**Robot vacuum cleaner with laser turret and mop**

**Who and why**
- Families in flats and small houses who want floors swept, vacuumed and damp-wiped daily without moving furniture.
- Hard floors and short carpet, with dust, hair and spilt water.

**What it must do**
- Clean 150 m² on one charge. Run 150 minutes at the lowest suction on hard floor, and 60 minutes at full suction.
- Fan pressure of 2,700 Pa.
- Hold at least 200 ml of water and 200 ml of dust, together up to 0.4 kg.
- Cross door sills 18 mm high.
- Sweep up to a skirting board while passing it at 5 mm.
- Stop at stairs.

**Limits**
- Pass under furniture 105 mm off the floor and through gaps of 380 mm, turning on the spot there. Soft bristles may stick out.
- At most 3.5 kg, empty.
- Survive a hand leaning on the top with 100 N and a 45 N knock on the nose.

**Use**
- Dust and water are dealt with in one trip to the sink.
- Hair comes off the main brush without tools.

**Fits our existing dock**
- 19 V from two contacts 76 mm apart, 56 mm in from the nose and about 10 mm above the floor. Each needs a landing area of 12 by 12 mm.
- The dock sends its infrared signal toward the nose.

**Standards**
- Household appliance safety, IEC 60335-2-2. Laser class 1.

**Business**
- 30,000 a year.
- Factory cost of at most €90, dock excluded.

**Our factory**
- We mould plastics and assemble by hand.
- The largest mould takes a piece 400 mm across.
- No shimming or adjusting on the line.

---

## What the brief loads onto a flat disc

Full, the robot weighs 3.0 + 0.4 kg, or 33 N. With a hand straight above one wheel, that wheel carries up to 33 / 2 + 100 = 117 N.

150 m² in 9,000 s with a 156 mm roller needs 0.11 m/s if no strip is cleaned twice. I choose 0.29 m/s, so 37% of the ideal coverage is enough.

At that speed the full robot carries 0.14 J. Springs light enough to feel a touch can't take that up in a few millimetres, so the bumper must end on the chassis and pass the 45 N knock on to it.

## Wheels on the centre line, container at the back

| Choice | Taken | Weighed | Why it loses |
|---|---|---|---|
| Wheel axis | through the disc's centre, one caster ahead | 40 mm behind the centre | the nose would swing at 172.5 + 40 = 212 mm, too wide for a 380 mm gap |
| Container | one for dust and water, pulled out rearward | two, lifted out of the top | openings would break the deck under the 100 N hand; two latches, two trips |
| Wheel reduction | three spur stages | two stages of 7.9:1 | a 95-tooth final wheel of module 0.7 is 66.5 mm across; with its case it reaches the floor |
| Wheel and roller motors | brushed | brushless | each needs a three-phase driver; the €90 decides |

The body is 345 mm across. The panel lies at 78.5 mm and the rim at 80. Only the scanner's turret rises to 95. Its cap stands on three posts, each hiding about 7° of the view.

## Getting over an 18 mm sill

The skirt clears the floor by 19 mm, and two guide pegs by 18.7. Behind it the chassis ramps down to a belly at 10 mm. The caster has sloping runners beside its 22 mm roller.

Each 70 mm wheel hangs on its gear case, which swings about the motor's axis. The axle lies 52.5 mm from that pivot, so 30° gives a 27 mm drop. A vertical slide would carry motor and leads down too; here they only turn.

A tension spring pulls a 35 mm horn with 11.4 N: 11.4 × 35 / 52 = 7.7 N at the tyre, plus the wheel's own weight. I estimate that as just under the wheel's share of the robot, so the arm normally rests on its upper stop.

| Axis | Needs | Has |
|---|---|---|
| Wheel, on the sill | 16.7 N × 30.6 mm = 0.51 N m | 18 mN m stall × 62.5 × 0.85³ = 0.69 N m |
| Roller | 0.06 N m, estimated | 13 mN m at the 1 A limit × 9.4 × 0.85³ = 0.075 N m; under 0.06 N m it turns at about 860 rpm, not the planned 950, so pickup must be tested there |
| Side brush, 300 rpm | 0.03 N m, estimated | 0.03 N m rated, 0.1 N m peak |

Each axle runs in two 685 ball bearings, one of them deep inside the dish of the wheel. The middle of the tread lies 0.5 mm from the middle of that bearing, so the floor's push hardly bends the axle.

## Dirt, air and water

The roller's housing floats on two trunnions, 5.3 mm up and 1.2 mm down. A pleated rubber sleeve joins it to the fixed bulkhead. Air then passes the dust chamber, mesh, sponge, H12 filter and a bought 2,700 Pa blower, and leaves by the left grille.

The side brush sits at x = −106 mm and sweeps a radius of 73. It reaches x = −179, 6.5 mm past the right flank.

The pump stands in a dry corner of the container. Channels under the floor feed four nozzles by equal ways. Two springs of 1.65 N and the mop plate's weight press the cloth down with about 4 N.

## Feeling walls, sofas and stairs

The bumper gives way by 3 mm against two sprung levers, each with a microswitch. A sofa edge between 80 and 95 mm would miss it, so the turret cap also slides, by 1.5 mm, and works a switch. That lets go after up to 1.2 mm; whether the mouldings' tolerances fit in the other 0.3 has to be worked out. The bumper carries only windows. Its sensors stand on the chassis, so no lead crosses that joint. Four drop sensors look down: two at the nose, and one outside each wheel, 22 mm ahead of the axle.

## What the main pieces are made of

At 30,000 a year, moulds pay for nearly every shape.

| Pieces | Material | Process | What it asks of the shape |
|---|---|---|---|
| Chassis | ABS V0, as it surrounds the battery | injection moulding | walls about 2 mm, 0.6° draft, coves |
| Shell, carriers, ducts, container | ABS | injection moulding | the same |
| Bumper, turret cap | PC-ABS, for knocks | injection moulding | slides for the bumper's windows; leaning shut-off faces between the cap's posts |
| Gear cases, covers | PA6-GF30 | injection moulding | blind seats for the pins |
| Gears | acetal and PA6 | injection moulding | gates clear of thrust faces |
| Latch, bumper levers, caster roller | acetal | injection moulding | simple parting |
| Battery lid | ABS V0 | injection moulding | sunk screw heads |
| Tyres; brush arms | TPU; TPE | moulded over their cores | no glue |
| Axles, caster stem, roller journal | C10C steel | cold heading | a head or collar; reduced tips on axle and journal |
| Roller blades, lip | EPDM | extrusion | constant section |
| Seals | foam | die cutting | flat outlines |
| Springs | stainless 304 | coiling | |
| Charging pads | brass, nickel plated | stamping | folded tabs |

For cost, one first-stage gear serves both wheels and the roller, and all gear pins are the same 2 × 14 mm.

Bought: motors, blower, pump, class 1 scanner, battery, sensors, filter, bearings and the 2 mm glass panel.

## Power and leads

Four 18650 cells give 14.8 V × 3.2 Ah = 47 Wh. They lie across the robot behind the caster, under the main board. Nearly all leads plug in along the board's edges, with slack at the wheel arms and the roller housing. The pump gets its current through spring contacts when the container slides home.

## Built from above, serviced from below

1. Build the wheel, roller and container modules aside.
2. Fit pads, sensors, levers, switches and the side brush drive to the chassis.
3. Lay in roller and wheel modules, screw down the carriers, then hook in the wheel springs from above.
4. Add bulkhead, fan, duct and board; plug in, then slide in the container.
5. Close the shell with eight screws from below. Hang the bumper and screw on its strip.
6. Fit battery, roller, caster, side brush and mop.

Gear centres are moulded in. The wheel is pressed flush with its axle's tip, which leaves 0.2 mm of end play without shims.

For cleaning, the roller's cover unclips; the roller slides off its square drive and drops out. The side brush needs a screwdriver.

## Check against the brief

| Target | Verdict |
|---|---|
| 105 mm height, 380 mm gap | met: 95 mm high, 345 mm across; turning, the side brush's rubber arms sweep 365 mm |
| 3.5 kg | 3.0 kg estimated; to be weighed |
| 150 m² | to be tested; depends on the path |
| 150 min, lowest suction | to be tested: 0.9 × 47 Wh / 17 W = 2.5 h, with no reserve; 3.5 Ah cells would give 2.7 h when new, but 2.2 h after losing a fifth of their charge; to last 150 min even then, the draw must also fall below 15 W |
| 60 min, full suction | to be tested: 0.9 × 47 / 35 W = 73 min with a new battery; one that has lost a fifth of its charge would miss it, so the pack needs those 3.5 Ah cells: 64 min even then |
| 2,700 Pa | met at the fan; less at the roller |
| 200 ml each, 0.4 kg | met: about 250 ml each |
| 18 mm sill | to be tested: torque suffices, but grip on the edge decides, and the side brush hub hangs 6 mm below the belly. Friction alone would have to reach 30.6 / 17 = 1.8, more than rubber gives, so the tyre's 1.9 mm lugs must hook the edge or be made deeper |
| Skirting at 5 mm | to be tested: on the right side only, and new bristles reach just 1.5 mm past the wall's line |
| Short carpet, spilt water | to be tested; the mop must come off for carpet, and a sensor that stops the fan at a puddle must be added, to spare the paper filter |
| Stairs | to be tested; nothing looks down at the rear, so it may only back over floor it has crossed |
| 100 N, 45 N | to be tested, with the hand on the turret cap too, which loads the scanner's four 2.2 mm screws |
| One trip; hair without tools | one trip: met; the roller comes out by hand, but whether wound hair pulls off it without a blade is to be tested |
| Dock | met: pads of 15.4 × 14 mm, 76 apart, 56.5 from the nose and 9.6 up; 19 V charges at 0.75 A; infrared receiver in the nose |
| Safety standard | to be tested; a failing cell could set a chassis of plain ABS alight, so the chassis round the battery is moulded in ABS V0, like the lid, which costs more per kilo |
| Laser class 1 | met by the bought scanner |
| 400 mm mould, no shimming | mould met: 345 mm at most; no shims at gears and wheels, but the turret's switch is open |
| €90 | not costed; brushed motors, shared gears and headed axles serve it, but quotes must be summed before moulds are ordered |

One more trade-off: with a full container and no mop, the balance moves behind the axle. Two runners under the tail, 2 mm off the floor, then carry it.

design.py (build123d, millimetres) builds the pieces and their assembly, and ends with product, the parts list, where each made piece names the folder of its shop programs. Its other words: bodies: what moves as one, the first standing still; joins: how the copies of a body hold; joints: a tree, each at 0 in the pose drawn; after: joints that move first; stops: copies that meet at the end of a range; couples: gears, screws, belts and cables; followers: pushed along until they touch; rolls: how it runs on the floor; springs: their two ends; cables: drawn only; order: each copy with the way it comes from, and how far; show: about six seconds of the product at work; along: threaded on before the wire is fixed; slings: cloth or cord fast to two bodies; limbs: a latch, tab or flap that bends as part of its piece; carries: the load of its use; yearly: how many are made in a year; spec: the ratings, loads, sizes and flows of such a product; drives: what moves each axis; tools: tool points with their payload. Part 1 of 4:

FILE: design.py
"""Round vacuuming and mopping robot with a laser turret. It drives toward -y; its left hand is +x."""
from functools import cache
from math import acos, atan2, cos, degrees, dist, hypot, pi, radians, sin, sqrt, tan

from build123d import *


# Body
RADIUS = 172.5
WALL, DRAFT = 2, 0.6
COVE, THIN_COVE, SHUT_OFF = WALL / 2, 0.7, 4  # radius of inside corners between walls, and between thin ones; lean of faces where a mould's halves shut
BELLY, SKIRT, DECK, PANEL, TOP, RIM = 10, 19, 74, 76.5, 78.5, 80
FLOOR = BELLY + WALL
SKIN_R, LEAN = 172, 3.9  # the side wall at the skirt, and its lean
PANEL_R, DECK_R = 157.5, 163
BELLY_R, TUB_R, TUB_TOP = 149, 158.3, 40  # ramp and inner wall of the chassis
LEDGE, LEDGE_R, TONGUE_R = 21.3, 169.4, 166
SHELL_Y = -1  # where the shell's wall begins
GRILLE_Y, GRILLE_Z, GRILLE_PITCH, GRILLE_COUNT, GRILLE_SLOT = 37.5, 50, (16.6, 4.7), (4, 6), (15, 2.7)
KEYS = {"home": (-99, 24), "start": (-129, 17)}  # y, diameter
LAMP_Y, LAMP_D = -70, 3
KEY_STEM = 12
TOWERS = [(s * x, y) for s in (1, -1) for x, y in ((88, -120), (122, -85), (146, 2), (102, 106))]
TOWER_TOP, TOWER_SEAT, POST_CORE = 60, 57, 33
COMB = (76, -102.5)  # guide of the side leads
PILOT, CLEAR = {2.2: 1.75, 2.9: 2.3}, {2.2: 2.4, 2.9: 3.2}  # holes for tapping screws

# Turret and scanner
COLLAR_D, CAP_D, CAP_Z, HEIGHT = 82, 74, 87, 95
DISC_D, DISC_T, HOOD_D, POSTS, POST_W = 68, 0.5, 60, 3, 4
CAP_TRAVEL, CAP_SWITCH = 1.5, (-5, -51)  # struck, the cap gives way and lets a switch go
CAP_FLARE = 0.8  # of its posts, from the skirt down to the ring
CAP_SPRING_X, CAP_SPRING_Y, CAP_SPRING_Z = -20, (38, 50), 71.6
SCANNER_POSTS = [(x, y) for x in (28, -28) for y in (36, -36)]
SCANNER_Z, SCANNER_SEAT, EAR_TOP = 53, 70, 71.8
SCANNER_MOTOR_X, BELT_Z, BELT_D = -50, 66, 1.4
ROTOR_PULLEY, MOTOR_PULLEY = 51, 9

# Bumper
BUMPER_Y, BUMPER_TRAVEL, LIP_R = -7.5, 3, 161
STRIP_TOP, STRIP_END, STRIP_R = 29, -16, TUB_R + BUMPER_TRAVEL + 0.05  # pushed home, the nose bears on chassis and deck
FIELD_Z, FIELD_END, FIELD_R, SEAM = (38.5, 67), -44, 8, (0.7, 0.2)  # the long field: its edges, end and corners; width and depth of its seam
FRONT_WINDOW, SIDE_WINDOW, SIDE_ANGLE = (52, 21, 8, 52), (16, 34, 7.5, 53), 79  # width, height, corner, z
LENS_X, LENS_D = 10.5, 11
PANE_R = 163.6  # back of the windows
SENSOR_R, SENSOR_DEPTH, NOSE_SENSOR, WALL_SENSOR = 159.4, 7, (36, 14), (9, 20)  # they stand on the chassis, behind the windows
STRIP_SCREWS, STRIP_SCREW_R, STRIP_SEAT = (-70, -45, -15, 15, 45, 70), 167.5, 21
STRIP_PLAY = {15: 0, 45: 0.4, 70: 0.5}  # of each pair of screws, to either side in its slots
TONGUES = (-58, -30, 0, 30, 58)
GUIDE, GUIDE_D, BUMPER_SHIFT = (164.5, -24), 3.4, 2
LEVER, LEVER_Z, LEVER_T, LEVER_TIP_X, LEVER_TAIL = (60, -133), 42, 5, 88, 24
LEVER_SPRING_X, LEVER_SPRING_Y = 76, (-134, -118)
BUMPER_SWITCH, SWITCH_PITCH, SWITCH_REACH, SWITCH_T = (41, -124.5), 6.5, 6, 5.8

# Drive wheels, all
WHEEL_D, WHEEL_W, HUB_D, LUGS = 70, 18, 62, 20
ARM_X, ARM_Y, ARM_Z, ARM_DROP = 120, -52, 28, 30  # inner face of the gear case, its pivot, its swing
CASE_WALL, CASE_SPLIT, CASE_W, NOSE_R, FINAL_R = 1.6, 8, 14.6, 14.7, 20
WHEEL_STAGES = [(0.5, 12, 45), (0.6, 12, 50), (0.7, 12, 48)]  # module, pinion, wheel
SHIFT, PIN_D, PIN_L, PIN_Z = 0.3, 2, 14, (0.7, 0.1)  # teeth and pins of all three gear cases run in a synthetic grease for plastics
GEAR_SIDES, GEAR_PLAY, THRUST_D, GEAR_GATE, FINAL_GATE = (3.6, 12.4), 0.2, 4.6, 3.6, 4.7  # the gears' outer sides run on bosses of case and cover; their gates lie beside these
AXLE_D, GEAR_SEAT, HUB_SEAT = 4.98, 5.1, 4.4  # in the 685 bearings, under the gear, under the hub
WHEEL_BEARINGS, AXLE_PLAY = (-3.4, -12), 0.2  # along the axle; its end play, between the wheel's hub and the bearing
WELL_X, WELL_Y, CARRIER_TOP, SHELF, REAR_SHELF = (99.5, 136.4), (-67.4, 37.5), 73.2, 46, 64
OPENING_Y, STOP_X, STOP_Y, STOP_Z = ARM_Y - 3, ARM_X + 0.5, 25.5, 13.5  # front of a wheel's opening; inner edge, front and top of the stop in its rear corner
TAIL_ROOT, TAIL_NECK, TAIL_TIP = (0, 6.5), (23, 2.7), (27, 2)  # y and radius of the gear case's tail, as it lies on the stop; it is cored up to the neck
SLEEVE_D, TRUNNION_D = 27.6, 8
CARRIER_SCREWS = [(119, -72.8), (141.8, -40), (112, 42.9)]
HORN, HORN_FRONT, HORN_BACK, HORN_T, ANCHOR_Y = 35, -4.5, 1.5, 2.6, 22
FIN_R, NOOK = 20, (ARM_X - 0.4, ARM_Y + 6)  # the fin that presses the wheel's switch; the corner of the hood beside that switch
WHEEL_SWITCH = (NOOK[0] - WALL, ARM_Y - 5.4, ARM_Z + FIN_R + SWITCH_REACH)

# Caster, side brush
CASTER_Y, CASTER_D, CASTER_W, TRAIL, FORK_D, FORK_TOP, STEM_D, SOCKET_TOP = -128, 22, 16, 7, 40, 29, 4, 42
FORK_FOOT, RUNNER_Z, CASTER_PIN = 13, 4.5, (3, 30)
BRUSH, BRUSH_R, ARM_R, BRUSH_ARMS, BRUSH_ANGLE, BRUSH_Z = (-106, -98), 73, 38, 3, 48, 6.5
BRUSH_DRIVE_ANGLE, BRUSH_EARS, BRUSH_SEAT, BRUSH_SQUARE = 35, [(8, 15), (8, -15)], 26, 5

# Roller, all
ROLLER_Y, ROLLER_D, ROLLER_L, CORE_D = 24, 40, 156, 22
ROLLER_SQUARE, SQUARE_L, HUB_SQUARE, JOURNAL_D = 5.5, 6.7, 10, 4
CAP_X, CAP_T, END_WALLS = ROLLER_L / 2 + 1.6, 5.4, (71, 73, 75)  # the bearing cap; faces of the two walls at each end of the roller
ROLLER_Z = ROLLER_D / 2
FLOAT_Y, SINK, FLOAT, FLOAT_PIN = -22, 1.5, 6.5, 4.4
HOOD_R, HOOD_OUT, HOOD_FOOT, HOOD_X = 21.5, 23.7, -11, 80.5
HOOD_END = CAP_X + CAP_T + SQUARE_L + 0.7  # room to draw the roller off its square
THROAT_W, THROAT_H, THROAT_END, BEAD = 64, 15.5, 28, (0.6, 1)
PLEATS, PLEAT_PITCH, PLEAT_OUT, PLEAT_WALL = 3, 4, (0.6, 5.6), 0.8
IDLER_TEETH, ROLLER_TEETH, IDLER_FACE = 36, 30, (7.2, GEAR_SIDES[1])
HOOD_SCREWS = [(-26.7, 0), (-8, 25.4)]  # forward, up
COVER_CLIPS, COVER_CLIP_ROOT = [(-20, -1), (20, -1), (-52, 1), (52, 1)], 10.6  # x, side; width before the taper
TUFTS, TUFT_PITCH, TUFT_D, TUFT_PLAY, TUFT_SLANT, BLADE_L = 12, 5.6, 2.5, 0.25, 7, 141

# Air, all
FAN, FAN_D, FAN_Z, FAN_MOTOR_D, FAN_INLET = (52, -32), 60, (30, 47), 40, 26
FAN_OUTLET = (72, 87, -20, -5)
DUCT_Z, DUCT_END = (50, 68), 152
DUCT_SCREWS = [(74, -59), (25, -55), (125, 67)]
OUTLET = (-10, 50, 59, 67)  # x and z of the clean air port
BULKHEAD_Y, BAY_X, PORT_GASKET, INLET_GASKET = 66, 89.7, 3, 3.5
CONTACT = (75.5, 45)  # x and z of the pump's contacts

# Container and mop
BIN_X, BIN_Y, BIN_R, BIN_Z, BIN_WALL = 89, 70, 157, (FLOOR, 67), 2.2
DUST_X, DUST_Y, PUMP_ROOM_Y = 62, 124, 112
REBATE, SEAL_W, SEAL_Z = 1.5, 3, 66  # the filter frame's seat in the tank cover, and its seal
FILTER_X, FILTER_Y, FILTER_Z, FILTER_T = 56, 107, 47, 8
WELL_FRONT, FILTER_SEAT = BIN_Y + BIN_WALL + 1.4, FILTER_Z + 4.1
PUMP, FEED_Y, SUCTION_Y, PICKUP_Y, HOSE_Z, FILL, FILL_D = (75.5, 92), 78, 106, 119, 63, (-75.4, 110), 14
CHANNEL_Z, CHANNEL, CHANNEL_PEGS = 9.6, (2, 1.2), [(-52, 78), (0, 112)]  # underside of the channel plate; width and depth of its channels
NOZZLE_Y, NOZZLE_PITCH, NOZZLE_D = 89, 52, 1
NOZZLES = [(k * NOZZLE_PITCH, NOZZLE_Y) for k in (-1.5, -0.5, 0.5, 1.5)]
SKID_X, SKID_Y = 6, (126, 154)
LID_Z, HINGE_Y, HINGE_Z, HINGE_X, HINGE_SEAT = 70, 129.5, 71.2, 40, PIN_D + 0.06
LID_CATCH = (-35, 56.5)  # x and z
FASCIA_TOP, LATCH_SHELF = 73.6, 52
LATCH_W, LATCH_Y, LATCH_TRAVEL, LATCH_RECESS = 38, (161, 164.1), 3, (20, 0.8)
MOP_Y, MOP_R, MOP_Z, MOP_T, MOP_PEGS, MOP_CLIP_X, MOP_CLIP_W, MOP_CATCH = 70, 156, 3, 2.5, [(45, 104), (-45, 104)], 45, 10, 18
MOP_CLIP_ROOT = MOP_CLIP_W + 1.7  # of the front clips, which taper
MOP_SAG, MOP_RISE, MOP_SEAT, PEG_TOP = 1.5, 2, 16, 21.5  # its float; the upper seat of its springs; its guides
RAMP_Y, RAMP_FOOT, RAMP_ANGLE, RAMP_X = (48.5, 58, 66.5), 1.5, 30, 148.5  # tips of the horns, front edge and foot of the ramp
MOP_SENSOR, REED, MAGNET = (-101.5, 74), (4, 14, 3), (6, 2)
MOP_MAGNET = (MOP_SENSOR[0], MOP_SENSOR[1] + 5.5)  # under one end of the reed, so that its field runs along the blades

# Electrics, all
BATTERY, BATTERY_Y, BATTERY_ROOF, LID_SCREW_X = (134, 37, 19), -85, 33, 75
BATTERY_SOCKET, SOCKET_SIZE = (-61, BATTERY_Y), (8, 12)
BOARD_Z, BOARD_T = 44, 1.6
BOARD = [(-62, -117), (62, -117), (70, -109), (70, -65), (19, -65), (19, -42), (-70, -42), (-70, -109)]
BOARD_SCREWS = [(-52, -99), (52, -99), (12, -71), (-40, -71)]
PLUGS = {  # x, y, turn
    "right bumper": (-56, -113, 0), "right front drop": (-46, -113, 0), "pads": (-14, -113, 0), "dock": (0.75, -113, 0), "touch": (14, -113, 0), "speaker": (30, -113, 0),
    "left front drop": (46, -113, 0), "left bumper": (56, -113, 0),
    "left wall": (66, -103, 90), "left side drop": (66, -93.5, 90), "left switch": (66, -85.5, 90), "left wheel": (66, -74, 90),
    "right wall": (-66, -103, -90), "right side drop": (-66, -93.5, -90), "brush": (-66, -85, -90), "battery": (-63.5, -74, -90), "right switch": (-66, -63.5, -90), "right wheel": (-66, -52, -90),
    "roller": (-57, -46, 180), "scanner motor": (-48, -46, 180), "scanner": (-39, -46, 180), "mop": (-30, -46, 180), "turret": (1, -74, 0), "fan": (36, -69, 180), "pump": (52, -69, 180),
}
TOUCH_PLUG = (12, -105)
TOUCH_Z, TOUCH_W, TOUCH_Y, TOUCH_SCREWS = 68.4, 32, (-143, -60), [(11, -116), (-11, -82)]
PAD, PAD_SIZE, PAD_T = (38, -116), (18, 14), 0.4
PAD_PLATE, PAD_TAB, PAD_FOLD = 15.4, 3.8, 3.5  # between the tabs, their width, their folded ends
DROP_SENSORS = [(39, -138, 15), (-39, -138, -15), (145, -22, 90), (-145, -22, 90)]  # x, y, turn
DROP_SIZE, DROP_Z = (18, 8, 9), 16
SPEAKER, SPEAKER_D = (99, -92), 20

ADD, CUT, KEEP = Mode.ADD, Mode.SUBTRACT, Mode.INTERSECT
FROM_FRONT = Plane.XZ  # outlines in x and z; heights count toward -y
FROM_LEFT = Plane.YZ  # outlines in y and z; heights count toward +x


def skin(z):
    """Radius of the side wall at a height."""
    return SKIN_R - (z - SKIRT) * tan(radians(LEAN))


def polar(r, angle, about=(0, 0)):
    return about[0] + r * cos(radians(angle)), about[1] + r * sin(radians(angle))


def bearing_of(a, b):
    return degrees(atan2(b[1] - a[1], b[0] - a[0]))


def apex(a, ra, b, rb):
    """The point ra from a and rb from b, left of the line from a to b."""
    d = dist(a, b)
    return polar(ra, bearing_of(a, b) + degrees(acos((ra**2 + d**2 - rb**2) / (2 * ra * d))), a)


def centres(module, pinion, wheel):
    return module * (pinion + wheel) / 2


def both(points):
    return [(s * x, y) for s in (1, -1) for x, y in points]


# Shaft centres in each gear case, from the motor to the output
AXLE = (-ARM_Y, WHEEL_D / 2 - ARM_Z)
WHEEL_SHAFTS = [(0, 0), polar(centres(*WHEEL_STAGES[0]), 24)]
WHEEL_SHAFTS += [apex(WHEEL_SHAFTS[1], centres(*WHEEL_STAGES[1]), AXLE, centres(*WHEEL_STAGES[2])), AXLE]
WHEEL_CASE = [((0, 0), NOSE_R), (AXLE, FINAL_R), (WHEEL_SHAFTS[2], 18.4)]
WHEEL_EARS = [(14.5, 25.4), polar(FINAL_R + 2.6, 25, AXLE), polar(FINAL_R + 2.6, -45, AXLE)]
ROLLER_STAGES = [WHEEL_STAGES[0], (0.6, 12, IDLER_TEETH), (0.6, IDLER_TEETH, ROLLER_TEETH)]
ROLLER_MOTOR = (ROLLER_Y - FLOAT_Y, ARM_Z - ROLLER_Z)
IDLER = polar(centres(*ROLLER_STAGES[2]), 22)
ROLLER_SHAFTS = [ROLLER_MOTOR, apex(IDLER, centres(*ROLLER_STAGES[1]), ROLLER_MOTOR, centres(*ROLLER_STAGES[0])), IDLER, (0, 0)]
ROLLER_CASE = [((0, 0), 12.4), (ROLLER_MOTOR, 14), (ROLLER_SHAFTS[1], 14.6)]
ROLLER_EARS = [(-15, 0), polar(17.2, 105, ROLLER_SHAFTS[1]), polar(16.6, 45, ROLLER_MOTOR)]
SPRING_X = ARM_X + CASE_SPLIT - HORN_T / 2
LEVER_TIP = (LEVER_TIP_X, -sqrt((skin(LEVER_Z + LEVER_T) - WALL - 2.5) ** 2 - LEVER_TIP_X**2))
THROAT_Z = ROLLER_Z + WALL + THROAT_H / 2


# Outlines

def rect(x0, x1, y0, y1, r=0):
    return poly([(x0, y0), (x1, y0), (x1, y1), (x0, y1)], r)


def oblong(at, w, h, r=0, turn=0):
    return Location(at, turn) * rect(-w / 2, w / 2, -h / 2, h / 2, r)


def poly(points, r=0):
    face = Face(Wire.make_polygon(points))
    face = face if face.normal_at().Z > 0 else Face(Wire.make_polygon(points[::-1]))
    return face.fillet_2d(r, face.vertices()) if r else face


def discs(points, d):
    return [Face(Wire.make_circle(d / 2, Plane((x, y, 0)))) for x, y in points]


def disc(at, d):
    return discs([at], d)[0]


def slot(at, d, play, turn=0):
    """A hole that leaves a play to either side along a bearing."""
    return wrap([(polar(k * play, turn, at), d / 2) for k in (-1, 1)]) if play else disc(at, d)


def wrap(circles, grow=0):
    """The outline of a band laid anticlockwise round circles (centre, radius)."""
    pairs = list(zip(circles, circles[1:] + circles[:1]))
    normals = [bearing_of(a, b) - degrees(acos((ra - rb) / dist(a, b))) for (a, ra), (b, rb) in pairs]
    edges = []
    for ((a, ra), (b, rb)), before, after in zip(pairs, normals[-1:] + normals[:-1], normals):
        sweep = (after - before) % 360
        edges.append(Edge.make_three_point_arc(*(polar(ra + grow, before + k * sweep / 2, a) for k in range(3))))
        edges.append(Edge.make_line(polar(ra + grow, after, a), polar(rb + grow, after, b)))
    return Face(Wire(edges))


def gear_outline(module, teeth, shift):
    """Involute teeth of 20 degrees, one of them on +x, with 0.16 module of backlash in a pair."""
    pitch, pressure = module * teeth / 2, radians(20)
    base, tip, root = pitch * cos(pressure), pitch + module * (1 + shift), pitch - module * (1.25 - shift)
    involute = lambda a: tan(a) - a
    half = lambda r: degrees((pi / 2 + 2 * shift * tan(pressure) - 0.08) / teeth + involute(pressure) - involute(acos(min(base / r, 1))))
    start = max(base, root)
    flank = [start, (start + tip) / 2, tip]
    edges = []
    for k in range(teeth):
        a, b = 360 * k / teeth, 360 * (k + 1) / teeth
        for side in (-1, 1):
            edges.append(Edge.make_three_point_arc(*(polar(r, a + side * half(r)) for r in flank)))
            if root < base:
                edges.append(Edge.make_line(polar(root, a + side * half(base)), polar(base, a + side * half(base))))
        edges.append(Edge.make_line(polar(tip, a - half(tip)), polar(tip, a + half(tip))))
        edges.append(Edge.make_line(polar(root, a + half(start)), polar(root, b - half(start))))
    face = Face(Wire.combine(edges)[0])
    return face if face.normal_at().Z > 0 else -face


# Features of the part that is being built

def prism(outline, z0, z1, draft=DRAFT, on=Plane.XY, rounding=0):
    """The outline at z0, drawn to z1; it narrows on the way by the draft, and its far edges may be rounded."""
    solid = Solid.extrude(outline, (0, 0, z1 - z0))
    if draft:
        walls = [f for f in solid.faces() if abs(f.normal_at().Z) < 0.5]
        solid = solid.draft(walls, Plane.XY, draft if z1 > z0 else -draft)
    if rounding:
        solid = solid.fillet(rounding, solid.faces().sort_by(Axis.Z)[-1 if z1 > z0 else 0].edges())
    return on.offset(z0) * solid


def pad(outlines, z0, z1, draft=DRAFT, on=Plane.XY, mode=ADD, rounding=0):
    add([prism(o, z0, z1, draft, on, rounding) for o in (outlines if isinstance(outlines, list) else [outlines])], mode=mode)


def pocket(outlines, z0, z1, draft=DRAFT, on=Plane.XY, rounding=0):
    pad(outlines, z0, z1, draft, on, CUT, rounding)


def holes(points, d, z0, z1, on=Plane.XY):
    pocket(discs(points, d), z0, z1, 0, on)


def turned(profile, at=(0, 0), on=Plane.XY):
    """The solid that a profile of (radius, height) or (radius, height, rounding) sweeps about the upright axis."""
    face = Face(Wire.make_polygon([(0, r, z) for r, z, *_ in profile]))
    for r, z, rounding in (corner for corner in profile if len(corner) == 3):
        face = face.fillet_2d(rounding, face.vertices().sort_by_distance((0, r, z))[:1])
    return on * (Location(at) * Solid.revolve(face, 360, Axis.Z))


def bore(at, d, mouth, floor):
    """A bore with a lead-in chamfer at its mouth."""
    lead_in = mouth + (0.3 if floor > mouth else -0.3)
    add(turned([(0, mouth), (d / 2 + 0.3, mouth), (d / 2, lead_in), (d / 2, floor), (0, floor)], at), mode=CUT)


def inside_corners(part, level=None):
    """The sharp edges in the hollows of a part: all, or those that lie at a height."""
    beside, corners = {}, ShapeList()
    for face in part.faces():
        for edge in face.edges():
            if level is None or all(abs((edge @ t).Z - level) < 0.01 for t in (0, 0.5, 1)):
                normal = face.normal_at(edge @ 0.5)
                if edge in beside and normal.cross(edge % 0.5).dot(beside[edge]) > 0.1:
                    corners.append(edge)
                beside[edge] = normal
    return corners


def cone(inset, z0=0, z1=RIM + 5):
    """All that lies inside the side wall's skin, less an inset."""
    return turned([(0, z0), (skin(z0) - inset, z0), (skin(z1) - inset, z1), (0, z1)])

# Chassis, shell and turret

def sided(s, x0, x1, y0, y1, r=0):
    return rect(*sorted((s * x0, s * x1)), y0, y1, r)


def wheel_opening(s):
    """The opening in the floor under a wheel; it leaves the stop of the arm standing in its rear outer corner."""
    x0, x1, rear = WELL_X[0] + 0.2, WELL_X[1] - 0.2, WELL_Y[1] - 0.2
    return poly([(s * x, y) for x, y in ((x0, OPENING_Y), (x1, OPENING_Y), (x1, STOP_Y), (STOP_X, STOP_Y), (STOP_X, rear), (x0, rear))], 2)


def brush_ears():
    return [polar(hypot(*ear), BRUSH_DRIVE_ANGLE + bearing_of((0, 0), ear), BRUSH) for ear in BRUSH_EARS]


def switch_pegs(at):
    return [(at[0] + k * SWITCH_PITCH / 2, at[1]) for k in (-1, 1)]


def carrier_ears(s, root=0.8):
    (fx, fy), (ox, oy), (rx, ry) = CARRIER_SCREWS
    return [sided(s, fx - 3.2, fx + 3.2, fy - 3.2, WELL_Y[0] - root, 2), sided(s, WELL_X[1] + root, ox + 3.2, oy - 3.2, oy + 3.2, 2),
            sided(s, rx - 3.2, rx + 3.2, WELL_Y[1] + root, ry + 3.2, 2)]


def cradle_seats(s, reach=3):
    """Seats of the wheel arm's sleeve and trunnion and of the roller housing's trunnion, in the walls of a wheel well."""
    inner, outer = WELL_X
    seats = [(ARM_Y, SLEEVE_D + 0.4, inner + 1, inner - reach), (ARM_Y, TRUNNION_D + 0.3, outer - 1, outer + reach), (FLOAT_Y, FLOAT_PIN + 0.3, inner + 1, inner - reach)]
    return [prism(disc((y, ARM_Z), d), s * x0, s * x1, 0, FROM_LEFT) for y, d, x0, x1 in seats]


def sensor_places():
    """Bearing from the nose, size and height of each infrared sensor."""
    return [(0, NOSE_SENSOR, FRONT_WINDOW[3]), *((s * SIDE_ANGLE, WALL_SENSOR, SIDE_WINDOW[3]) for s in (1, -1))]


def belly():
    return [(0, BELLY), (BELLY_R, BELLY), (TUB_R - 0.1, SKIRT), (TUB_R, LEDGE)]


def container_bay():
    return prism(rect(-BAY_X - 1, BAY_X + 1, BULKHEAD_Y + 2, RADIUS + 1), 0, DECK, 0)


def chassis_wall():
    with BuildPart() as part:
        # Ramp for thresholds, inner wall, ledge under the shell
        add(turned([(BELLY_R - 3, BELLY), *belly()[1:], (TUB_R - 0.25, TUB_TOP), (TUB_R - 2.4, TUB_TOP), (TUB_R - 2.7, SKIRT + 0.9), (BELLY_R - 1.4, FLOOR)]))
        ledge = (disc((0, 0), 2 * LEDGE_R) - disc((0, 0), 2 * TUB_R - 2)) & rect(-RADIUS, RADIUS, 0, RADIUS)
        pad(ledge.faces(), LEDGE, LEDGE + WALL, 0)
        # Behind the wheels the wall rises to the deck; behind each window it rises as a fork that a sensor slides into
        wall = turned([(TUB_R - 0.25, TUB_TOP), (TUB_R - 0.6, DECK - 0.2), (TUB_R - 2.05, DECK - 0.2), (TUB_R - 2.4, TUB_TOP)])
        add(wall & prism(rect(-180, 180, BULKHEAD_Y + 6, 180), TUB_TOP, DECK))
        for a, (w, h), z in sensor_places():
            add(wall & prism(oblong(polar(TUB_R, a - 90), w + 10, 16, 0, a), TUB_TOP, z + h / 2))
            pocket(oblong(polar(TUB_R, a - 90), w + 0.5, 16, 0, a), z + h / 2, z - h / 2)
        add(container_bay(), mode=CUT)
        fillet(inside_corners(part, LEDGE) + inside_corners(part, LEDGE + WALL), THIN_COVE)
        # Tongues over the bumper's strip
        tongues = [oblong(polar(TONGUE_R - 4.6, a - 90), 16, 8.4, 0, a) for a in TONGUES]
        tongues += [sided(s, TUB_R - 3, GUIDE[0] + 1.8, GUIDE[1] - 3.5, GUIDE[1] + 4) for s in (1, -1)]
        pad(tongues, LEDGE, LEDGE + WALL, 0)
    return part.part


@cache
def make_chassis():
    sides, caster = (1, -1), (0, CASTER_Y)
    bay_w, bay_d = BATTERY[0] + 1, BATTERY[1] + 1.2
    lid_screws = both([(LID_SCREW_X, BATTERY_Y)])
    levers, posts = both([LEVER]), DUCT_SCREWS
    with BuildPart() as part:
        # Floor; container bay with its rails, its side walls and the sill of the bulkhead
        pad(disc((0, 0), 2 * RADIUS), BELLY, FLOOR, 0)
        add(container_bay(), mode=CUT)
        pad([sided(s, BAY_X - 6, BAY_X + 1, BULKHEAD_Y, 118) for s in sides], BELLY, FLOOR, 0)
        pad([sided(s, BAY_X, BAY_X + 2.7, BULKHEAD_Y - 2.6, 137) for s in sides], BELLY, DECK - 0.2)
        pad(rect(-BAY_X - 1, BAY_X + 1, BULKHEAD_Y - 1.8, BULKHEAD_Y - 0.1), BELLY, FLOOR + 3.5)
        # Wheel wells and the bosses of the carriers
        pad([sided(s, WELL_X[0] - 2.2, WELL_X[1] + 2.2, WELL_Y[0] - 2.2, WELL_Y[1] + 2.2, 3) for s in sides], BELLY, ARM_Z)
        pad([ear for s in sides for ear in carrier_ears(s, -1)], BELLY, ARM_Z)
        # Battery bay, caster well
        pad(oblong((0, BATTERY_Y), 2 * LID_SCREW_X + 14, bay_d + 8, 3), BELLY, FLOOR + 1.8)
        pad(oblong((0, BATTERY_Y), bay_w + 4, bay_d + 4, 3), BELLY, BATTERY_ROOF + WALL)
        pad(discs(BOARD_SCREWS, 6), BATTERY_ROOF, BOARD_Z)
        pad(disc(caster, FORK_D + 6.4), BELLY, FORK_TOP + 3)
        pad(disc(caster, 8.6), FORK_TOP + 1, SOCKET_TOP)
        # Towers for the shell, posts for duct, levers, switches, springs, side brush drive and leads
        pad(discs(TOWERS, 11.4), BELLY, TOWER_TOP)
        pad(discs(posts, 7.6), BELLY, DUCT_Z[0])
        pad(discs(levers, 8.4), BELLY, LEVER_Z - 0.1)
        pegs = both(switch_pegs(BUMPER_SWITCH))
        pad(discs(pegs, 4.2), BELLY, LEVER_Z)
        pad([oblong(p, SWITCH_PITCH, 1.8) for p in both([BUMPER_SWITCH])], BELLY, LEVER_Z - 2)
        x, y = LEVER_SPRING_X, LEVER_SPRING_Y[1] - 0.36
        seat = [(x - 4.4, y - 2.6), (x - 2.2, y - 2.6), (x - 2.2, y), (x + 2.2, y), (x + 2.2, y - 2.6), (x + 4.4, y - 2.6), (x + 4.4, y + 2.6), (x - 4.4, y + 2.6)]
        pad([poly([(s * u, v) for u, v in seat]) for s in sides], BELLY, LEVER_Z + LEVER_T + 1)
        pad(discs(brush_ears(), 6), BELLY, BRUSH_SEAT)
        pad([oblong(p, 2.6, 13) for p in both([COMB])], BELLY, 65.5)
        # Cradle of the fan, ring of the speaker
        pad(disc(FAN, FAN_MOTOR_D + 4.6), BELLY, FAN_Z[0] - 3)
        pad(disc(SPEAKER, SPEAKER_D + 3.2), BELLY, FLOOR + 3)
        # Stiffening ribs, and the rests of the roller housing
        pad([*(sided(s, THROAT_W / 2 + 10, WELL_X[0] - 1, 55, 57) for s in sides), rect(-78, 22, -9, -7.4), *(rect(x - 0.8, x + 0.8, -65, -8) for x in (-30, 8))], BELLY, FLOOR + 4)
        pad([sided(s, *rib) for s in sides for rib in ((68, 99, -68, -66.4), (59.2, 60.8, -144.5, -105), (60, 88, y + 0.8, y + 2.6))], BELLY, BRUSH_SEAT - 4)
        pad([sided(s, *rib) for s in sides for rib in ((98, 146, 55, 57), (91, 132.5, 83, 85), (91, 115, 105, 107), (113, 115, 56, 107))], BELLY, DUCT_Z[0] - 2)
        pad([sided(s, 69, 71, 54, 60) for s in sides], BELLY, ROLLER_Z - (57 - FLOAT_Y) * tan(radians(SINK)))
        # All these run into the floor and into each other with a cove
        fillet(inside_corners(part).filter_by_position(Axis.Z, FLOOR - 0.1, RIM), THIN_COVE)
        # Webs from the springs' seats to the towers, bosses of the battery lid, pivots of the levers, pegs of the switches, slot for the bulkhead
        pad([sided(s, x + 3, x + 10, y - 2.2, y + 2.2) for s in sides], BELLY, LEVER_Z)
        pad(discs(lid_screws, 12), BELLY, FLOOR + 3.8)
        pad(discs(lid_screws, 5.4), BELLY, 22)
        pad(discs(levers, 4.7), LEVER_Z - 1, LEVER_Z + LEVER_T + 0.2)
        pad(discs(pegs, 1.95), LEVER_Z, LEVER_Z + 5, 0)
        pocket(rect(-BAY_X, BAY_X, BULKHEAD_Y - 0.2, BULKHEAD_Y + 2.2), FLOOR + 4, FLOOR)
        pad([sided(s, BAY_X - 2.5, BAY_X + 1, y, y + 1.7) for s in sides for y in (BULKHEAD_Y - 1.8, BULKHEAD_Y + 2.1)], BELLY, TUB_TOP)
        # Pockets of the drop sensors, cheeks of the mop's sensor
        pad([oblong((x, y), DROP_SIZE[0] + 3.6, DROP_SIZE[1] + 3.6, 1.5, a) for x, y, a in DROP_SENSORS], BELLY, DROP_Z + 3)
        pad([oblong((MOP_SENSOR[0] + s * (REED[0] / 2 + 0.8), MOP_SENSOR[1]), 1.4, 10) for s in sides], BELLY, FLOOR + 2.5)
        # Hollows of the wheel wells, each with the stop of its arm; the ramp runs on through their front corners
        pocket([sided(s, WELL_X[0] - 0.1, WELL_X[1] + 0.1, WELL_Y[0] - 0.1, WELL_Y[1] + 0.1, 1) for s in sides], ARM_Z, FLOOR)
        pad([sided(s, STOP_X - 3, WELL_X[1] + 1, STOP_Y - 3, WELL_Y[1] + 1) for s in sides], FLOOR, STOP_Z)
        fillet(inside_corners(part, STOP_Z), THIN_COVE)
        add(turned([*belly(), (RADIUS, LEDGE), (RADIUS, RIM), (0, RIM)]), mode=KEEP)
        add(chassis_wall())
        pad(discs(both([GUIDE]), GUIDE_D), LEDGE, SKIRT - 0.3, 0)

        # Openings for wheels and roller
        pocket([wheel_opening(s) for s in sides], BELLY, STOP_Z + COVE, 0)
        edge = WELL_X[0] - 2.3
        pocket(poly([(-edge, FLOAT_Y - 3), (-78.5, FLOAT_Y - 3), (-78.5, -4.5), (edge, -4.5), (edge, 53), (-edge, 53)], 2), BELLY, FLOOR + COVE, 0)
        add(cradle_seats(1) + cradle_seats(-1), mode=CUT)
        # Battery bay with the rebate of its lid and the hole for its socket
        pocket(oblong((0, BATTERY_Y), 2 * LID_SCREW_X + 10.4, bay_d + 2.4, 2), BELLY, FLOOR - 0.2, 0)
        pocket(oblong((0, BATTERY_Y), bay_w, bay_d, 1.1), BELLY, BATTERY_ROOF, rounding=THIN_COVE)
        pocket(oblong(BATTERY_SOCKET, SOCKET_SIZE[0] + 0.2, SOCKET_SIZE[1] + 0.2), BATTERY_ROOF, BATTERY_ROOF + WALL, 0)
        holes(lid_screws, 8.4, BELLY, FLOOR + 1.8)
        holes(lid_screws, PILOT[2.2], BELLY, 20.5)
        holes(BOARD_SCREWS, PILOT[2.9], BATTERY_ROOF + 1.6, BOARD_Z)
        # Caster well and socket
        pocket(disc(caster, FORK_D + 2.4), BELLY, FORK_TOP + 1, rounding=COVE)
        bore(caster, STEM_D + 0.15, FORK_TOP + 1, SOCKET_TOP)
        # Screw wells and cored posts
        pocket(discs(TOWERS, 7.4), BELLY, TOWER_SEAT)
        holes(TOWERS, CLEAR[2.9], TOWER_SEAT, TOWER_TOP)
        holes(TOWERS, 6.3, TOWER_TOP - 1, TOWER_TOP)
        pocket(discs(posts + levers, 4.4), BELLY, POST_CORE)
        holes(posts + levers, PILOT[2.9], POST_CORE, DUCT_Z[0])
        holes(levers, 3, LEVER_Z - 0.5, DUCT_Z[0])
        holes(both(CARRIER_SCREWS) + brush_ears(), PILOT[2.9], FLOOR + 1.5, ARM_Z)
        # Sensor pockets and windows, fan, speaker, brush shaft, tabs of the charging pads
        pocket([oblong((x, y), DROP_SIZE[0] + 0.2, DROP_SIZE[1] + 0.2, 0, a) for x, y, a in DROP_SENSORS], DROP_Z + 3, DROP_Z, 0)
        pocket([oblong((x, y), DROP_SIZE[0] - 1.6, DROP_SIZE[1] - 1.6, 1, a) for x, y, a in DROP_SENSORS], BELLY, DROP_Z)
        pocket(disc(FAN, FAN_MOTOR_D + 1), FAN_Z[0] - 3, FLOOR, rounding=COVE)
        pocket([oblong(FAN, 50, 10), oblong(FAN, 10, 50)], FAN_Z[0] - 3, FLOOR + 2)  # the motor's heat leaves here
        pocket([oblong(p, 5, 7) for p in both([COMB])], 66, 55)
        holes([SPEAKER], SPEAKER_D + 0.2, FLOOR, FLOOR + 3)
        holes([SPEAKER, *(polar(5, 60 * k, SPEAKER) for k in range(6))], 2.4, BELLY, FLOOR)
        pocket(disc(BRUSH, 12.4), BELLY, SKIRT)
        pocket([oblong((s * PAD[0] + k * (PAD_SIZE[0] - PAD_T) / 2, PAD[1]), 1.2, 4.2) for s in sides for k in sides], BELLY, FLOOR, 0)
    return part.part


def grille():
    return [oblong((GRILLE_Y + p.position.X, GRILLE_Z + p.position.Y), *GRILLE_SLOT, 0.9) for p in GridLocations(*GRILLE_PITCH, *GRILLE_COUNT).local_locations]


def rim_edge():
    """The outer edge of the rim, which bumper and shell share."""
    return [(skin(RIM), RIM, 2.4), (LIP_R + 1.6, RIM, 2)]


def behind_gaps():
    return prism(rect(-200, 200, SHELL_Y, 200), RIM, SKIRT - 1)


def bay_opening():
    return prism(rect(-BAY_X - 0.7, BAY_X + 0.7, 120, 180), SKIRT - 1, DECK)


@cache
def make_upper_shell():
    sides = (1, -1)
    with BuildPart() as part:
        # Rear wall and hollow rim
        add(turned([(skin(SKIRT) - WALL, SKIRT), (skin(SKIRT), SKIRT), *rim_edge(), (PANEL_R + 1.7, TOP), (PANEL_R + 1.2, PANEL), (PANEL_R - 2, PANEL), (PANEL_R - 2, DECK),
                    (160.3, DECK), (162.3, RIM - WALL), (165, RIM - WALL), (skin(PANEL) - WALL, PANEL)]))
        add(behind_gaps(), mode=KEEP)
        # Deck, with the ledge for the bumper's lip; its chamfer clears the cove under that lip
        pad(disc((0, 0), 2 * PANEL_R), DECK, PANEL, 0)
        add(turned([(0, DECK), (DECK_R, DECK), (DECK_R, PANEL - 0.5), (DECK_R - 0.5, PANEL), (0, PANEL)]) & prism(rect(-RADIUS, RADIUS, -RADIUS, SHELL_Y + 1), 0, RIM, 0))
        # Returns and shields that close the bumper's gaps
        returns = [prism(sided(s, TUB_R + 0.3, RADIUS, SHELL_Y + 0.1, SHELL_Y + 2.5), RIM - 1.5, LEDGE + 3) & cone(1.2) for s in sides]
        add([r - prism(disc((0, 0), 2 * LIP_R), PANEL, RIM, 0) for r in returns])
        pad([poly([(s * x, y) for x, y in ((156, -16), (158.2, -16), (160, SHELL_Y + 2.2), (157, SHELL_Y + 2.2))]) for s in sides], DECK, TUB_TOP + 0.5)
        # Bosses and ribs
        pad(discs(TOWERS, 6.3), DECK, TOWER_TOP - 1)
        pad(discs(TOUCH_SCREWS, 5), DECK, TOUCH_Z + BOARD_T)
        pad(discs(SCANNER_POSTS, 7), DECK, EAR_TOP, 0)
        pad(discs(SCANNER_POSTS, 5), EAR_TOP, SCANNER_SEAT, 0)
        pad([rect(-130, -20, -76, -74.4), rect(20, 130, -76, -74.4), *(sided(s, 59.2, 60.8, -138, 60) for s in sides), rect(-145, 145, 58.4, 60)], DECK, DECK - 3)
        ribs = [(20, 119, -98.8, -97.2), (20, 93, -120.8, -119.2), (19.2, 20.8, -154, -119.2), (19.2, 20.8, -98.8, -44), (87.2, 88.8, -126, 60), (121.2, 122.8, -94, -60), (145.2, 146.8, -52, 59), (20, 88, -52.8, -51.2),
                (101.2, 102.8, 59, 114), (95, 128, 79.2, 80.8), (52, 88, -0.8, 0.8), (52, 88, 29.2, 30.8), (52, 88, -30.8, -29.2)]
        pad([sided(s, *rib) for s in sides for rib in ribs], DECK, DECK - 3)
        pad(((disc((0, 0), 2 * PANEL_R - 2) - disc((0, 0), 2 * PANEL_R - 6)) & rect(-RADIUS, RADIUS, -RADIUS, -20)).faces(), DECK, DECK - 4)
        # Pegs of the cap's switch; seat of its spring, with a lead-in
        pad(discs(switch_pegs(CAP_SWITCH), 1.95), DECK, DECK - 5, 0)
        y, z = CAP_SPRING_Y[1], CAP_SPRING_Z - 2.3
        pad(poly([(y, DECK), (y, z), (y + 1.8, z - 2.8), (y + 2.4, z - 2.8), (y + 2.6, DECK)]), CAP_SPRING_X - 1.9, CAP_SPRING_X + 1.9, 0, FROM_LEFT)
        # Groove for the bulkhead
        pad([rect(2 - BAY_X, BAY_X - 2, y, y + 1.6) for y in (BULKHEAD_Y - 1.7, BULKHEAD_Y + 2.1)], DECK, DECK - 1.8, 0)
        holes(TOWERS, PILOT[2.9], TOWER_TOP - 1, DECK + 0.5)
        holes(TOUCH_SCREWS + SCANNER_POSTS, PILOT[2.2], TOUCH_Z, PANEL - 1)
        # Collar that lines the hole in the panel
        collar, mouth = COLLAR_D / 2, CAP_D / 2 + CAP_TRAVEL + 0.3
        holes([(0, 0)], 2 * mouth, DECK, PANEL)
        add(turned([(mouth, PANEL), (collar, PANEL), (collar - 0.05, TOP + 1.2, 0.9), (mouth + 0.05, TOP + 1.2, 0.9)]))
        # Openings for keys, lamp, container and latch
        holes([(0, y) for y, _ in KEYS.values()], KEY_STEM + 0.3, DECK, PANEL)
        holes([(0, LAMP_Y)], LAMP_D + 0.2, DECK, PANEL)
        holes([(0, LAMP_Y)], 5.3, PANEL - 1, PANEL)
        add(bay_opening(), mode=CUT)
        pocket(rect(-LATCH_W / 2 - 0.4, LATCH_W / 2 + 0.4, LATCH_Y[0] - 0.5, 180), RIM, DECK)
        # Exhaust grilles
        for s in sides:
            pocket(grille(), s * 145, s * 175, 0, FROM_LEFT)
    return part.part


def panel_holes():
    return [((0, 0), COLLAR_D + 2), ((0, LAMP_Y), LAMP_D + 1), *(((0, y), d + 1.2) for y, d in KEYS.values())]


def make_top_panel():
    with BuildPart() as part:
        with BuildSketch():
            Circle(PANEL_R)
            for at, d in panel_holes():
                with Locations(at):
                    Circle(d / 2, mode=CUT)
        extrude(amount=TOP - PANEL)
    return part.part


def key(d):
    with BuildPart() as part:
        Cylinder(d / 2, 2.5, align=(Align.CENTER, Align.CENTER, Align.MIN))
        chamfer(part.edges().sort_by(Axis.Z)[-1], 0.4)
        pad(disc((0, 0), KEY_STEM), 0, -3, 0)
        holes([(0, 0)], KEY_STEM - 3, 0, -3)
    return part.part


def make_home_key():
    return key(KEYS["home"][1])


def make_start_key():
    return key(KEYS["start"][1])


def make_light_pipe():
    with BuildPart() as part:
        pad(disc((0, 0), 5), -1, 0, 0)
        pad(disc((0, 0), LAMP_D), 0, TOP - PANEL, 0)
        pad(disc((0, 0), LAMP_D), -1, -4, 0)
    return part.part


def cap_slots(grow):
    """Round the scanner's posts, with room for the cap to slide back."""
    return [oblong((x, y - CAP_TRAVEL / 2), 5.2 + 2 * grow, 5 + CAP_TRAVEL + 2 * grow, 2.5 + grow) for x, y in SCANNER_POSTS]


def make_turret_cap():
    r, foot, top = CAP_D / 2, SCANNER_SEAT, DECK - 0.3
    x, (seat, end), floor = CAP_SPRING_X, CAP_SPRING_Y, CAP_SPRING_Z - 2.2
    with BuildPart() as part:
        add(turned([(0, HEIGHT - 2.5), (r - 2.1, HEIGHT - 2.5, 0.4), (r - 2, CAP_Z), (r, CAP_Z), (r - 0.1, HEIGHT, 2.2),
                    (DISC_D / 2 + 0.1, HEIGHT), (DISC_D / 2 + 0.1, HEIGHT - DISC_T), (0, HEIGHT - DISC_T)]))
        # Ring under the deck; its slotted ears slide between the shell's bosses and the scanner
        add(turned([(r + CAP_FLARE + 0.05, foot), (r + 6, foot), (r + 6, EAR_TOP - 0.2), (r + 3.2, EAR_TOP - 0.2), (r + 3.1, top), (r + CAP_FLARE, top)]))
        pad(cap_slots(3), foot, EAR_TOP - 0.2, 0)
        pocket(cap_slots(0), foot, EAR_TOP, 0)
        # Posts, which flare into the skirt and, under the collar, into the ring
        ring = turned([(r - 4.2, HEIGHT - 2), (r - 3.95, foot), (r + 2, foot), (r + 2, top), (r + CAP_FLARE, top), (r, CAP_Z), (r - 1, CAP_Z), (r - 1, HEIGHT - 2)])
        side = [(POST_W / 2 - 0.15, foot), (POST_W / 2, CAP_Z - 2), (POST_W / 2 + 0.6, CAP_Z - 0.6), (POST_W / 2 + 2, CAP_Z), (POST_W / 2 + 2.1, HEIGHT - 2)]
        post = ring & prism(poly(side + [(-u, z) for u, z in side[::-1]]), r - 6, r + 3, 0, FROM_FRONT)
        for k in range(POSTS):
            add(Rot(0, 0, 360 * k / POSTS) * post)
        # Nose that holds the switch down; trough of the spring
        pad(rect(-1.5, 1.5, CAP_SWITCH[1] + SWITCH_REACH, -r - 2), foot, top - 0.8, 0)
        pad(rect(x - 3.5, x + 3.5, seat - 2.4, end - CAP_TRAVEL - 0.3), foot, top)
        pad(rect(x - 3.5, x + 3.5, seat - 2.4, end - CAP_TRAVEL - 0.3), foot, floor - 1.2)
        pocket(rect(x - 2.3, x + 2.3, seat, end), top, floor)
    return part.part


def make_turret_disc():
    with BuildPart() as part:
        pad(disc((0, 0), DISC_D), 0, DISC_T, 0)
    return part.part


def make_scanner_hood():
    r, foot, top = HOOD_D / 2, SCANNER_SEAT + 1, HEIGHT - 4
    with BuildPart() as part:
        add(turned([(0, top), (r - 0.3, top, 2), (r, foot), (r - 1.5, foot), (r - 1.5, foot + 3), (r - 1.8, top - 1.5, 0.6), (0, top - 1.5)]))
        # Apertures of laser and receiver
        pocket([oblong((10, CAP_Z - 4), 13, 7, 3), oblong((-12, CAP_Z - 4), 7, 7, 3)], -r - 1, -20, 0, FROM_FRONT)
    return part.part


# Bumper

def window_outline(size, grow=0):
    w, h, r, z = size
    return oblong((0, z), w + 2 * grow, h + 2 * grow, r + grow)


def strip_screws():
    return [polar(STRIP_SCREW_R, a - 90) for a in STRIP_SCREWS]


def side_opening(grow=0):
    """The openings for the side windows run straight across, the way that their slides leave."""
    w, h, r, z = SIDE_WINDOW
    return oblong((-(skin(z) - 1.3) * cos(radians(SIDE_ANGLE)), z), w + 0.6 + 2 * grow, h + 0.1 + 2 * grow, r + grow)


def before_gaps():
    return prism(rect(-200, 200, -200, BUMPER_Y), RIM, SKIRT - 1)


def strip_notch():
    return prism(poly([(-190, 5), (STRIP_END + 0.7, 5), (STRIP_END + 0.25, STRIP_TOP), (-190, STRIP_TOP)], 4.2), -180, 180, 0, FROM_LEFT)


@cache
def make_bumper():
    lip = PANEL + 0.1
    with BuildPart() as part:
        add(turned([(skin(SKIRT) - WALL, SKIRT), (skin(SKIRT), SKIRT), *rim_edge(), (LIP_R + 0.1, RIM - 1), (LIP_R, lip + 0.1), (skin(lip) - WALL, lip, THIN_COVE)]))
        add(before_gaps(), mode=KEEP)
        add(strip_notch(), mode=CUT)
        # Seam round the long field: two shallow Vs that strip off the mould, and an end on each side that the window's slide forms
        (w, depth), ahead = SEAM, prism(rect(-200, 200, -200, FIELD_END - FIELD_R), 0, RIM, 0)
        outer, inner = (prism(rect(-200, FIELD_END + g, FIELD_Z[0] - g, FIELD_Z[1] + g, FIELD_R + g), -180, 180, 0, FROM_LEFT) for g in (w / 2, -w / 2))
        add(outer - inner - cone(depth) - ahead, mode=CUT)
        add([turned([(skin(z) - depth, z), (skin(z) + depth, z - w), (skin(z) + depth, z + w)]) & ahead for z in FIELD_Z], mode=CUT)
        # Bosses for the strip's screws
        bosses = [prism(oblong(polar(STRIP_SCREW_R + 0.3, a - 90), 4.6, 5.2, 1.4, a), STRIP_TOP + 4, STRIP_SEAT + 1.6) for a in STRIP_SCREWS]
        add(bosses)
        holes(strip_screws(), PILOT[2.2], STRIP_SEAT, STRIP_TOP + 2.6)
        # Windows with a bevel
        pocket(window_outline(FRONT_WINDOW), 160, 175, 0, FROM_FRONT)
        pocket(side_opening(), -175, 175, 0, FROM_LEFT)  # straight across
        bevels = [prism(window_outline(FRONT_WINDOW, 0.9), 160, 175, 0, FROM_FRONT), prism(side_opening(0.7), -175, 175, 0, FROM_LEFT)]
        add([bevel - cone(0.5) for bevel in bevels], mode=CUT)
    return part.part


@cache
def make_bumper_strip():
    top, band = STRIP_TOP - 0.2, RADIUS - 1.7
    with BuildPart() as part:
        add(turned([(STRIP_R, SKIRT), (RADIUS - 1.6, SKIRT), (RADIUS, SKIRT + 2), (RADIUS - 0.2, top, 0.8), (band - 0.1, top), (band - 0.2, SKIRT + 2, THIN_COVE), (STRIP_R, SKIRT + 2)]))
        pad(poly([(-190, 5), (STRIP_END + 0.45, 5), (STRIP_END, top), (-190, top)], 4), -180, 180, 0, FROM_LEFT, KEEP)
        pad([oblong(polar(STRIP_SCREW_R, a - 90), 7.4, 7.4, 1, a) for a in STRIP_SCREWS], SKIRT + 1, STRIP_SEAT + 1.6, 0)
        # The two middle screws locate it; the others stand in slots that point to the nose, since strip and bumper shrink unequally
        for d, floor in ((4.6, STRIP_SEAT), (CLEAR[2.2], STRIP_SEAT + 1.6)):
            pocket([slot(at, d, STRIP_PLAY[abs(a)], a / 2) for at, a in zip(strip_screws(), STRIP_SCREWS)], SKIRT, floor, 0)
        # Each guide peg rests in the point of a V, which centres the bumper and turns a push from the side into a way back
        corners = [(0, 0), (-BUMPER_SHIFT, -BUMPER_TRAVEL), (BUMPER_SHIFT, -BUMPER_TRAVEL)]
        pocket([wrap([((x + u, y + v), GUIDE_D / 2 + 0.02) for u, v in corners]) for x, y in both([GUIDE])], SKIRT, SKIRT + 2, 0)
    return part.part


def window(size):
    """A sunken pane, drawn as it sits in the nose, with a flange behind the bumper's wall."""
    with BuildPart() as part:
        add(prism(window_outline(size, 1.3), PANE_R, 175, on=FROM_FRONT) & cone(WALL))
        add(prism(window_outline(size, -0.03), PANE_R, 175, on=FROM_FRONT) & cone(0.6))
        pocket(window_outline(size, -1.3), 175, PANE_R + 1.3, on=FROM_FRONT)
    return part.part


def make_front_window():
    face, r = PANE_R + 1.3, LENS_D / 2
    with BuildPart() as part:
        add(window(FRONT_WINDOW))
        # Lenses of the sensor that looks ahead, each in a raised ring
        lens = [(0, face), (r, face), (r - 0.2, face + 0.6), (r - 1, face + 0.6), (r - 1.4, face + 0.1), (r / 3, face + 0.8), (0, face + 0.9)]
        add([turned(lens, at, FROM_FRONT) for at in both([(LENS_X, FRONT_WINDOW[3])])])
    return part.part


def make_side_window():
    return window(SIDE_WINDOW)

def make_bumper_lever():
    tip = (LEVER_TIP[0] - LEVER[0], LEVER_TIP[1] - LEVER[1])
    x, y = LEVER_SPRING_X - LEVER[0], LEVER_SPRING_Y[0] - LEVER[1]
    with BuildPart() as part:
        with BuildSketch():
            Circle(4.5)
            add(wrap([((0, 0), 1.9), (tip, 1.6)]))
            add(disc(tip, 5))
            add(rect(x - 3.5, x + 3.5, y - 3.5, y))  # seat of the spring
            # The tail's nose holds the switch down until the bumper is struck
            add(wrap([((0, 0), 1.9), ((-LEVER_TAIL, 0), 1.5)]))
            add(disc((-LEVER_TAIL, BUMPER_SWITCH[1] - SWITCH_REACH - LEVER[1] - 1.5), 3))
            Circle(2.47, mode=CUT)
        extrude(amount=LEVER_T / 2, both=True)
        pad(disc((x, 0), 3), -y, -y - 3, 0, FROM_FRONT)
    return part.part


def make_battery_lid():
    screws = both([(LID_SCREW_X, 0)])
    with BuildPart() as part:
        pad(oblong((0, 0), 2 * LID_SCREW_X + 10, BATTERY[1] + 3.4, 2), 0, 1.8, 0)
        pad(discs(screws, 8), 1.8, 3.8, 0)
        holes(screws, 5, 0, 2)
        holes(screws, CLEAR[2.2], 0, 3.8)
    return part.part


def pad_strap(height, top_gap):
    """The plate with two tabs that go up through the floor."""
    w, h = PAD_SIZE
    with BuildPart() as part:
        with BuildSketch(Plane.XZ):
            with Locations((0, height / 2)):
                RectangleRounded(w, height, 2 * PAD_T)
                RectangleRounded(w - 2 * PAD_T, height - 2 * PAD_T, PAD_T, mode=CUT)
            add(top_gap, mode=CUT)
        extrude(amount=h / 2, both=True)
        add(prism(oblong((0, 0), w + 2, PAD_TAB), 0, height, 0) + prism(oblong((0, 0), PAD_PLATE, h), 0, PAD_T, 0), mode=KEEP)
    return part.part


def make_charging_pad():
    """Its tabs are folded over the floor; the lead is soldered to one."""
    height = WALL + 2 * PAD_T
    return pad_strap(height, oblong((0, height), PAD_SIZE[0] - 2 * PAD_FOLD, 2))

# Gear cases: z is the way of the shafts, from the motor's face outward

def motor_screws(shafts, pitch):
    return [polar(pitch / 2, bearing_of(shafts[0], shafts[1]) + a, shafts[0]) for a in (90, -90)]


def case_shell(circles, ears, widest):
    pad(wrap(circles), widest, CASE_SPLIT - widest, 0.9)
    pad(discs(ears, 5.8), widest, CASE_SPLIT - widest)
    pocket(wrap(circles, -CASE_WALL), CASE_SPLIT, CASE_WALL, rounding=THIN_COVE)


def case_holes(shafts, ears, screw_pitch, screw_d, boss_d):
    holes(ears, PILOT[2.2], 0, CASE_SPLIT)
    # The gears' pins lie shut in between blind seats in case and cover
    thrust = GEAR_SIDES[0] - GEAR_PLAY
    pad(disc(shafts[1], THRUST_D), CASE_WALL, thrust, 0)
    pad(disc(shafts[2], 3.2), 0, -0.7, 0)
    for shaft, z in zip(shafts[1:3], PIN_Z):
        holes([shaft], PIN_D + 0.04, z, thrust)
    holes(shafts[:1], boss_d + 0.1, 0, CASE_WALL)
    holes(motor_screws(shafts, screw_pitch), screw_d + 0.2, 0, CASE_WALL)


def cover_shell(circles, ears, shafts):
    pad(wrap(circles), CASE_SPLIT, CASE_W)
    pad(discs(ears, 5.8), CASE_SPLIT, CASE_SPLIT + 2, 0)
    pocket(wrap(circles, -CASE_WALL), CASE_SPLIT, CASE_W - CASE_WALL, rounding=THIN_COVE)
    holes(ears, CLEAR[2.2], CASE_SPLIT, CASE_SPLIT + 2)
    pad(discs(shafts[1:3], 4.4), CASE_W, CASE_W + 1, 0)
    pad(disc(shafts[2], THRUST_D), CASE_W - CASE_WALL, GEAR_SIDES[1] + GEAR_PLAY, 0)
    for shaft, z in zip(shafts[1:3], PIN_Z):
        holes([shaft], PIN_D + 0.04, CASE_SPLIT, z + PIN_L + 0.2)


def tail(end, grow=0):
    """The outline of a gear case's tail, which lies flat on the chassis' stop when the wheel has dropped."""
    return Rot(0, 0, ARM_DROP) * wrap([((y - ARM_Y, STOP_Z + r - ARM_Z), r) for y, r in (TAIL_ROOT, end)], grow)


@cache
def make_left_gear_case():
    inner, outer = WHEEL_BEARINGS
    shoulder = WELL_X[0] + 0.3 - ARM_X
    with BuildPart() as part:
        # Horn for the spring; fin that stands upright under the switch when the wheel has dropped
        pad(poly([(HORN_FRONT, 8), (10, 8), (HORN_BACK, HORN - 3), (HORN_BACK, HORN + 3), (HORN_FRONT, HORN + 3)], 1), CASE_SPLIT - HORN_T, CASE_SPLIT, 0)
        eye = (HORN_BACK - 2.8, HORN)
        pocket([disc(eye, 2.4), wrap([(eye, 0.7), (polar(6, 150, eye), 1.1)])], 0, CASE_SPLIT, 0)  # open away from the pull
        pad(wrap([(polar(NOSE_R - 1, 90 + ARM_DROP), 1.2), (polar(FIN_R - 1, 90 + ARM_DROP), 1)]), CASE_SPLIT, -CASE_SPLIT)
        # Cored tail, which ends the drop far from the pivot
        pad(tail(TAIL_TIP), CASE_SPLIT, 0, 0.9)
        case_shell(WHEEL_CASE, WHEEL_EARS, CASE_SPLIT)
        core = (tail(TAIL_NECK, -CASE_WALL) - wrap(WHEEL_CASE)).face()
        pocket(core.fillet_2d(COVE, core.vertices().sort_by_distance((*AXLE, 0))[:2]), CASE_SPLIT, CASE_WALL, rounding=THIN_COVE)
        # Sleeve round the motor; its end is the inner journal of the arm
        pad(disc((0, 0), 2 * NOSE_R - 0.3), 0, shoulder, 0.9)
        pad(disc((0, 0), SLEEVE_D), shoulder, shoulder - 2.8, 1.2)
        pocket(disc((0, 0), 25.1), shoulder - 2.8, 0, rounding=THIN_COVE)
        # Seats of two 685 bearings
        pad(disc(AXLE, 14.6), 0, outer)
        fillet(inside_corners(part, 0).sort_by_distance((*AXLE, 0))[0], COVE)
        bore(AXLE, 11.05, CASE_WALL, inner)
        bore(AXLE, 11.05, outer, outer + 5)
        pocket(disc(AXLE, 9.4), inner, outer + 5)
        case_holes(WHEEL_SHAFTS, WHEEL_EARS, 17, 3, 6.4)
    return part.part


@cache
def make_left_gear_cover():
    shoulder = WELL_X[1] - 0.3 - ARM_X
    with BuildPart() as part:
        cover_shell(WHEEL_CASE, WHEEL_EARS, WHEEL_SHAFTS)
        pad(disc((0, 0), TRUNNION_D + 3), CASE_W, shoulder, 0)
        pad(disc((0, 0), TRUNNION_D), shoulder, shoulder + 2.6, 0)
        pocket(disc((0, 0), 4.6), CASE_W - CASE_WALL, shoulder + 1)
    return part.part


def mirrored(piece, about=Plane.XY):
    with BuildPart() as part:
        add(piece)
        mirror(about=about, mode=Mode.REPLACE)
    return part.part


def make_right_gear_case():
    return mirrored(make_left_gear_case())


def make_right_gear_cover():
    return mirrored(make_left_gear_cover())


def pinion(shaft):
    module, teeth, _ = WHEEL_STAGES[0]
    with BuildPart() as part:
        pad(gear_outline(module, teeth, SHIFT), 2.4, 7.2, 0)
        bore((0, 0), shaft - 0.05, 2.4, CASE_SPLIT)
    return part.part


def make_wheel_pinion():
    return pinion(2)


def make_roller_pinion():
    return pinion(2.3)


def ring_recess(outer, inner, z0, z1):
    pocket(disc((0, 0), outer) - disc((0, 0), inner), z0, z1, 0)


def gated_recess(d, z0, z1, hub=5, gate=GEAR_GATE):
    """A recess round a hub that has a nose for the gate."""
    pocket(disc((0, 0), d) - wrap([((0, 0), hub / 2), ((gate, 0), 1)]), z0, z1, 0)


@cache
def make_first_gear():
    (module, _, wheel), (next_module, teeth, _) = WHEEL_STAGES[:2]
    with BuildPart() as part:
        pad(gear_outline(module, wheel, -SHIFT), GEAR_SIDES[0], 6.8, 0)
        pad(gear_outline(next_module, teeth, SHIFT), 6.8, 12.8, 0)
        gated_recess(17.5, GEAR_SIDES[0], 4.8)
        holes([(0, 0)], PIN_D + 0.1, 0, CASE_W)
    return part.part


@cache
def make_second_gear():
    (module, _, wheel), (next_module, teeth, _) = WHEEL_STAGES[1:]
    with BuildPart() as part:
        pad(gear_outline(module, wheel, -SHIFT), 8.5, GEAR_SIDES[1], 0)
        pad(gear_outline(next_module, teeth, SHIFT), 8.5, 1.8, 0)
        gated_recess(24, 10.5, GEAR_SIDES[1])
        holes([(0, 0)], PIN_D + 0.1, 0, CASE_W)
    return part.part


@cache
def make_final_gear():
    module, _, wheel = WHEEL_STAGES[2]
    with BuildPart() as part:
        pad(gear_outline(module, wheel, -SHIFT), 2, 8, 0)
        ring_recess(27, 9.6, 2, 4)
        gated_recess(27, 6, 8, 9.6, FINAL_GATE)
        pad(disc((0, 0), 6.8), 2, CASE_WALL, 0)
        bore((0, 0), GEAR_SEAT - 0.08, 8, 0)
    return part.part


AXLE_SPAN = (-WHEEL_W - 1, 8)
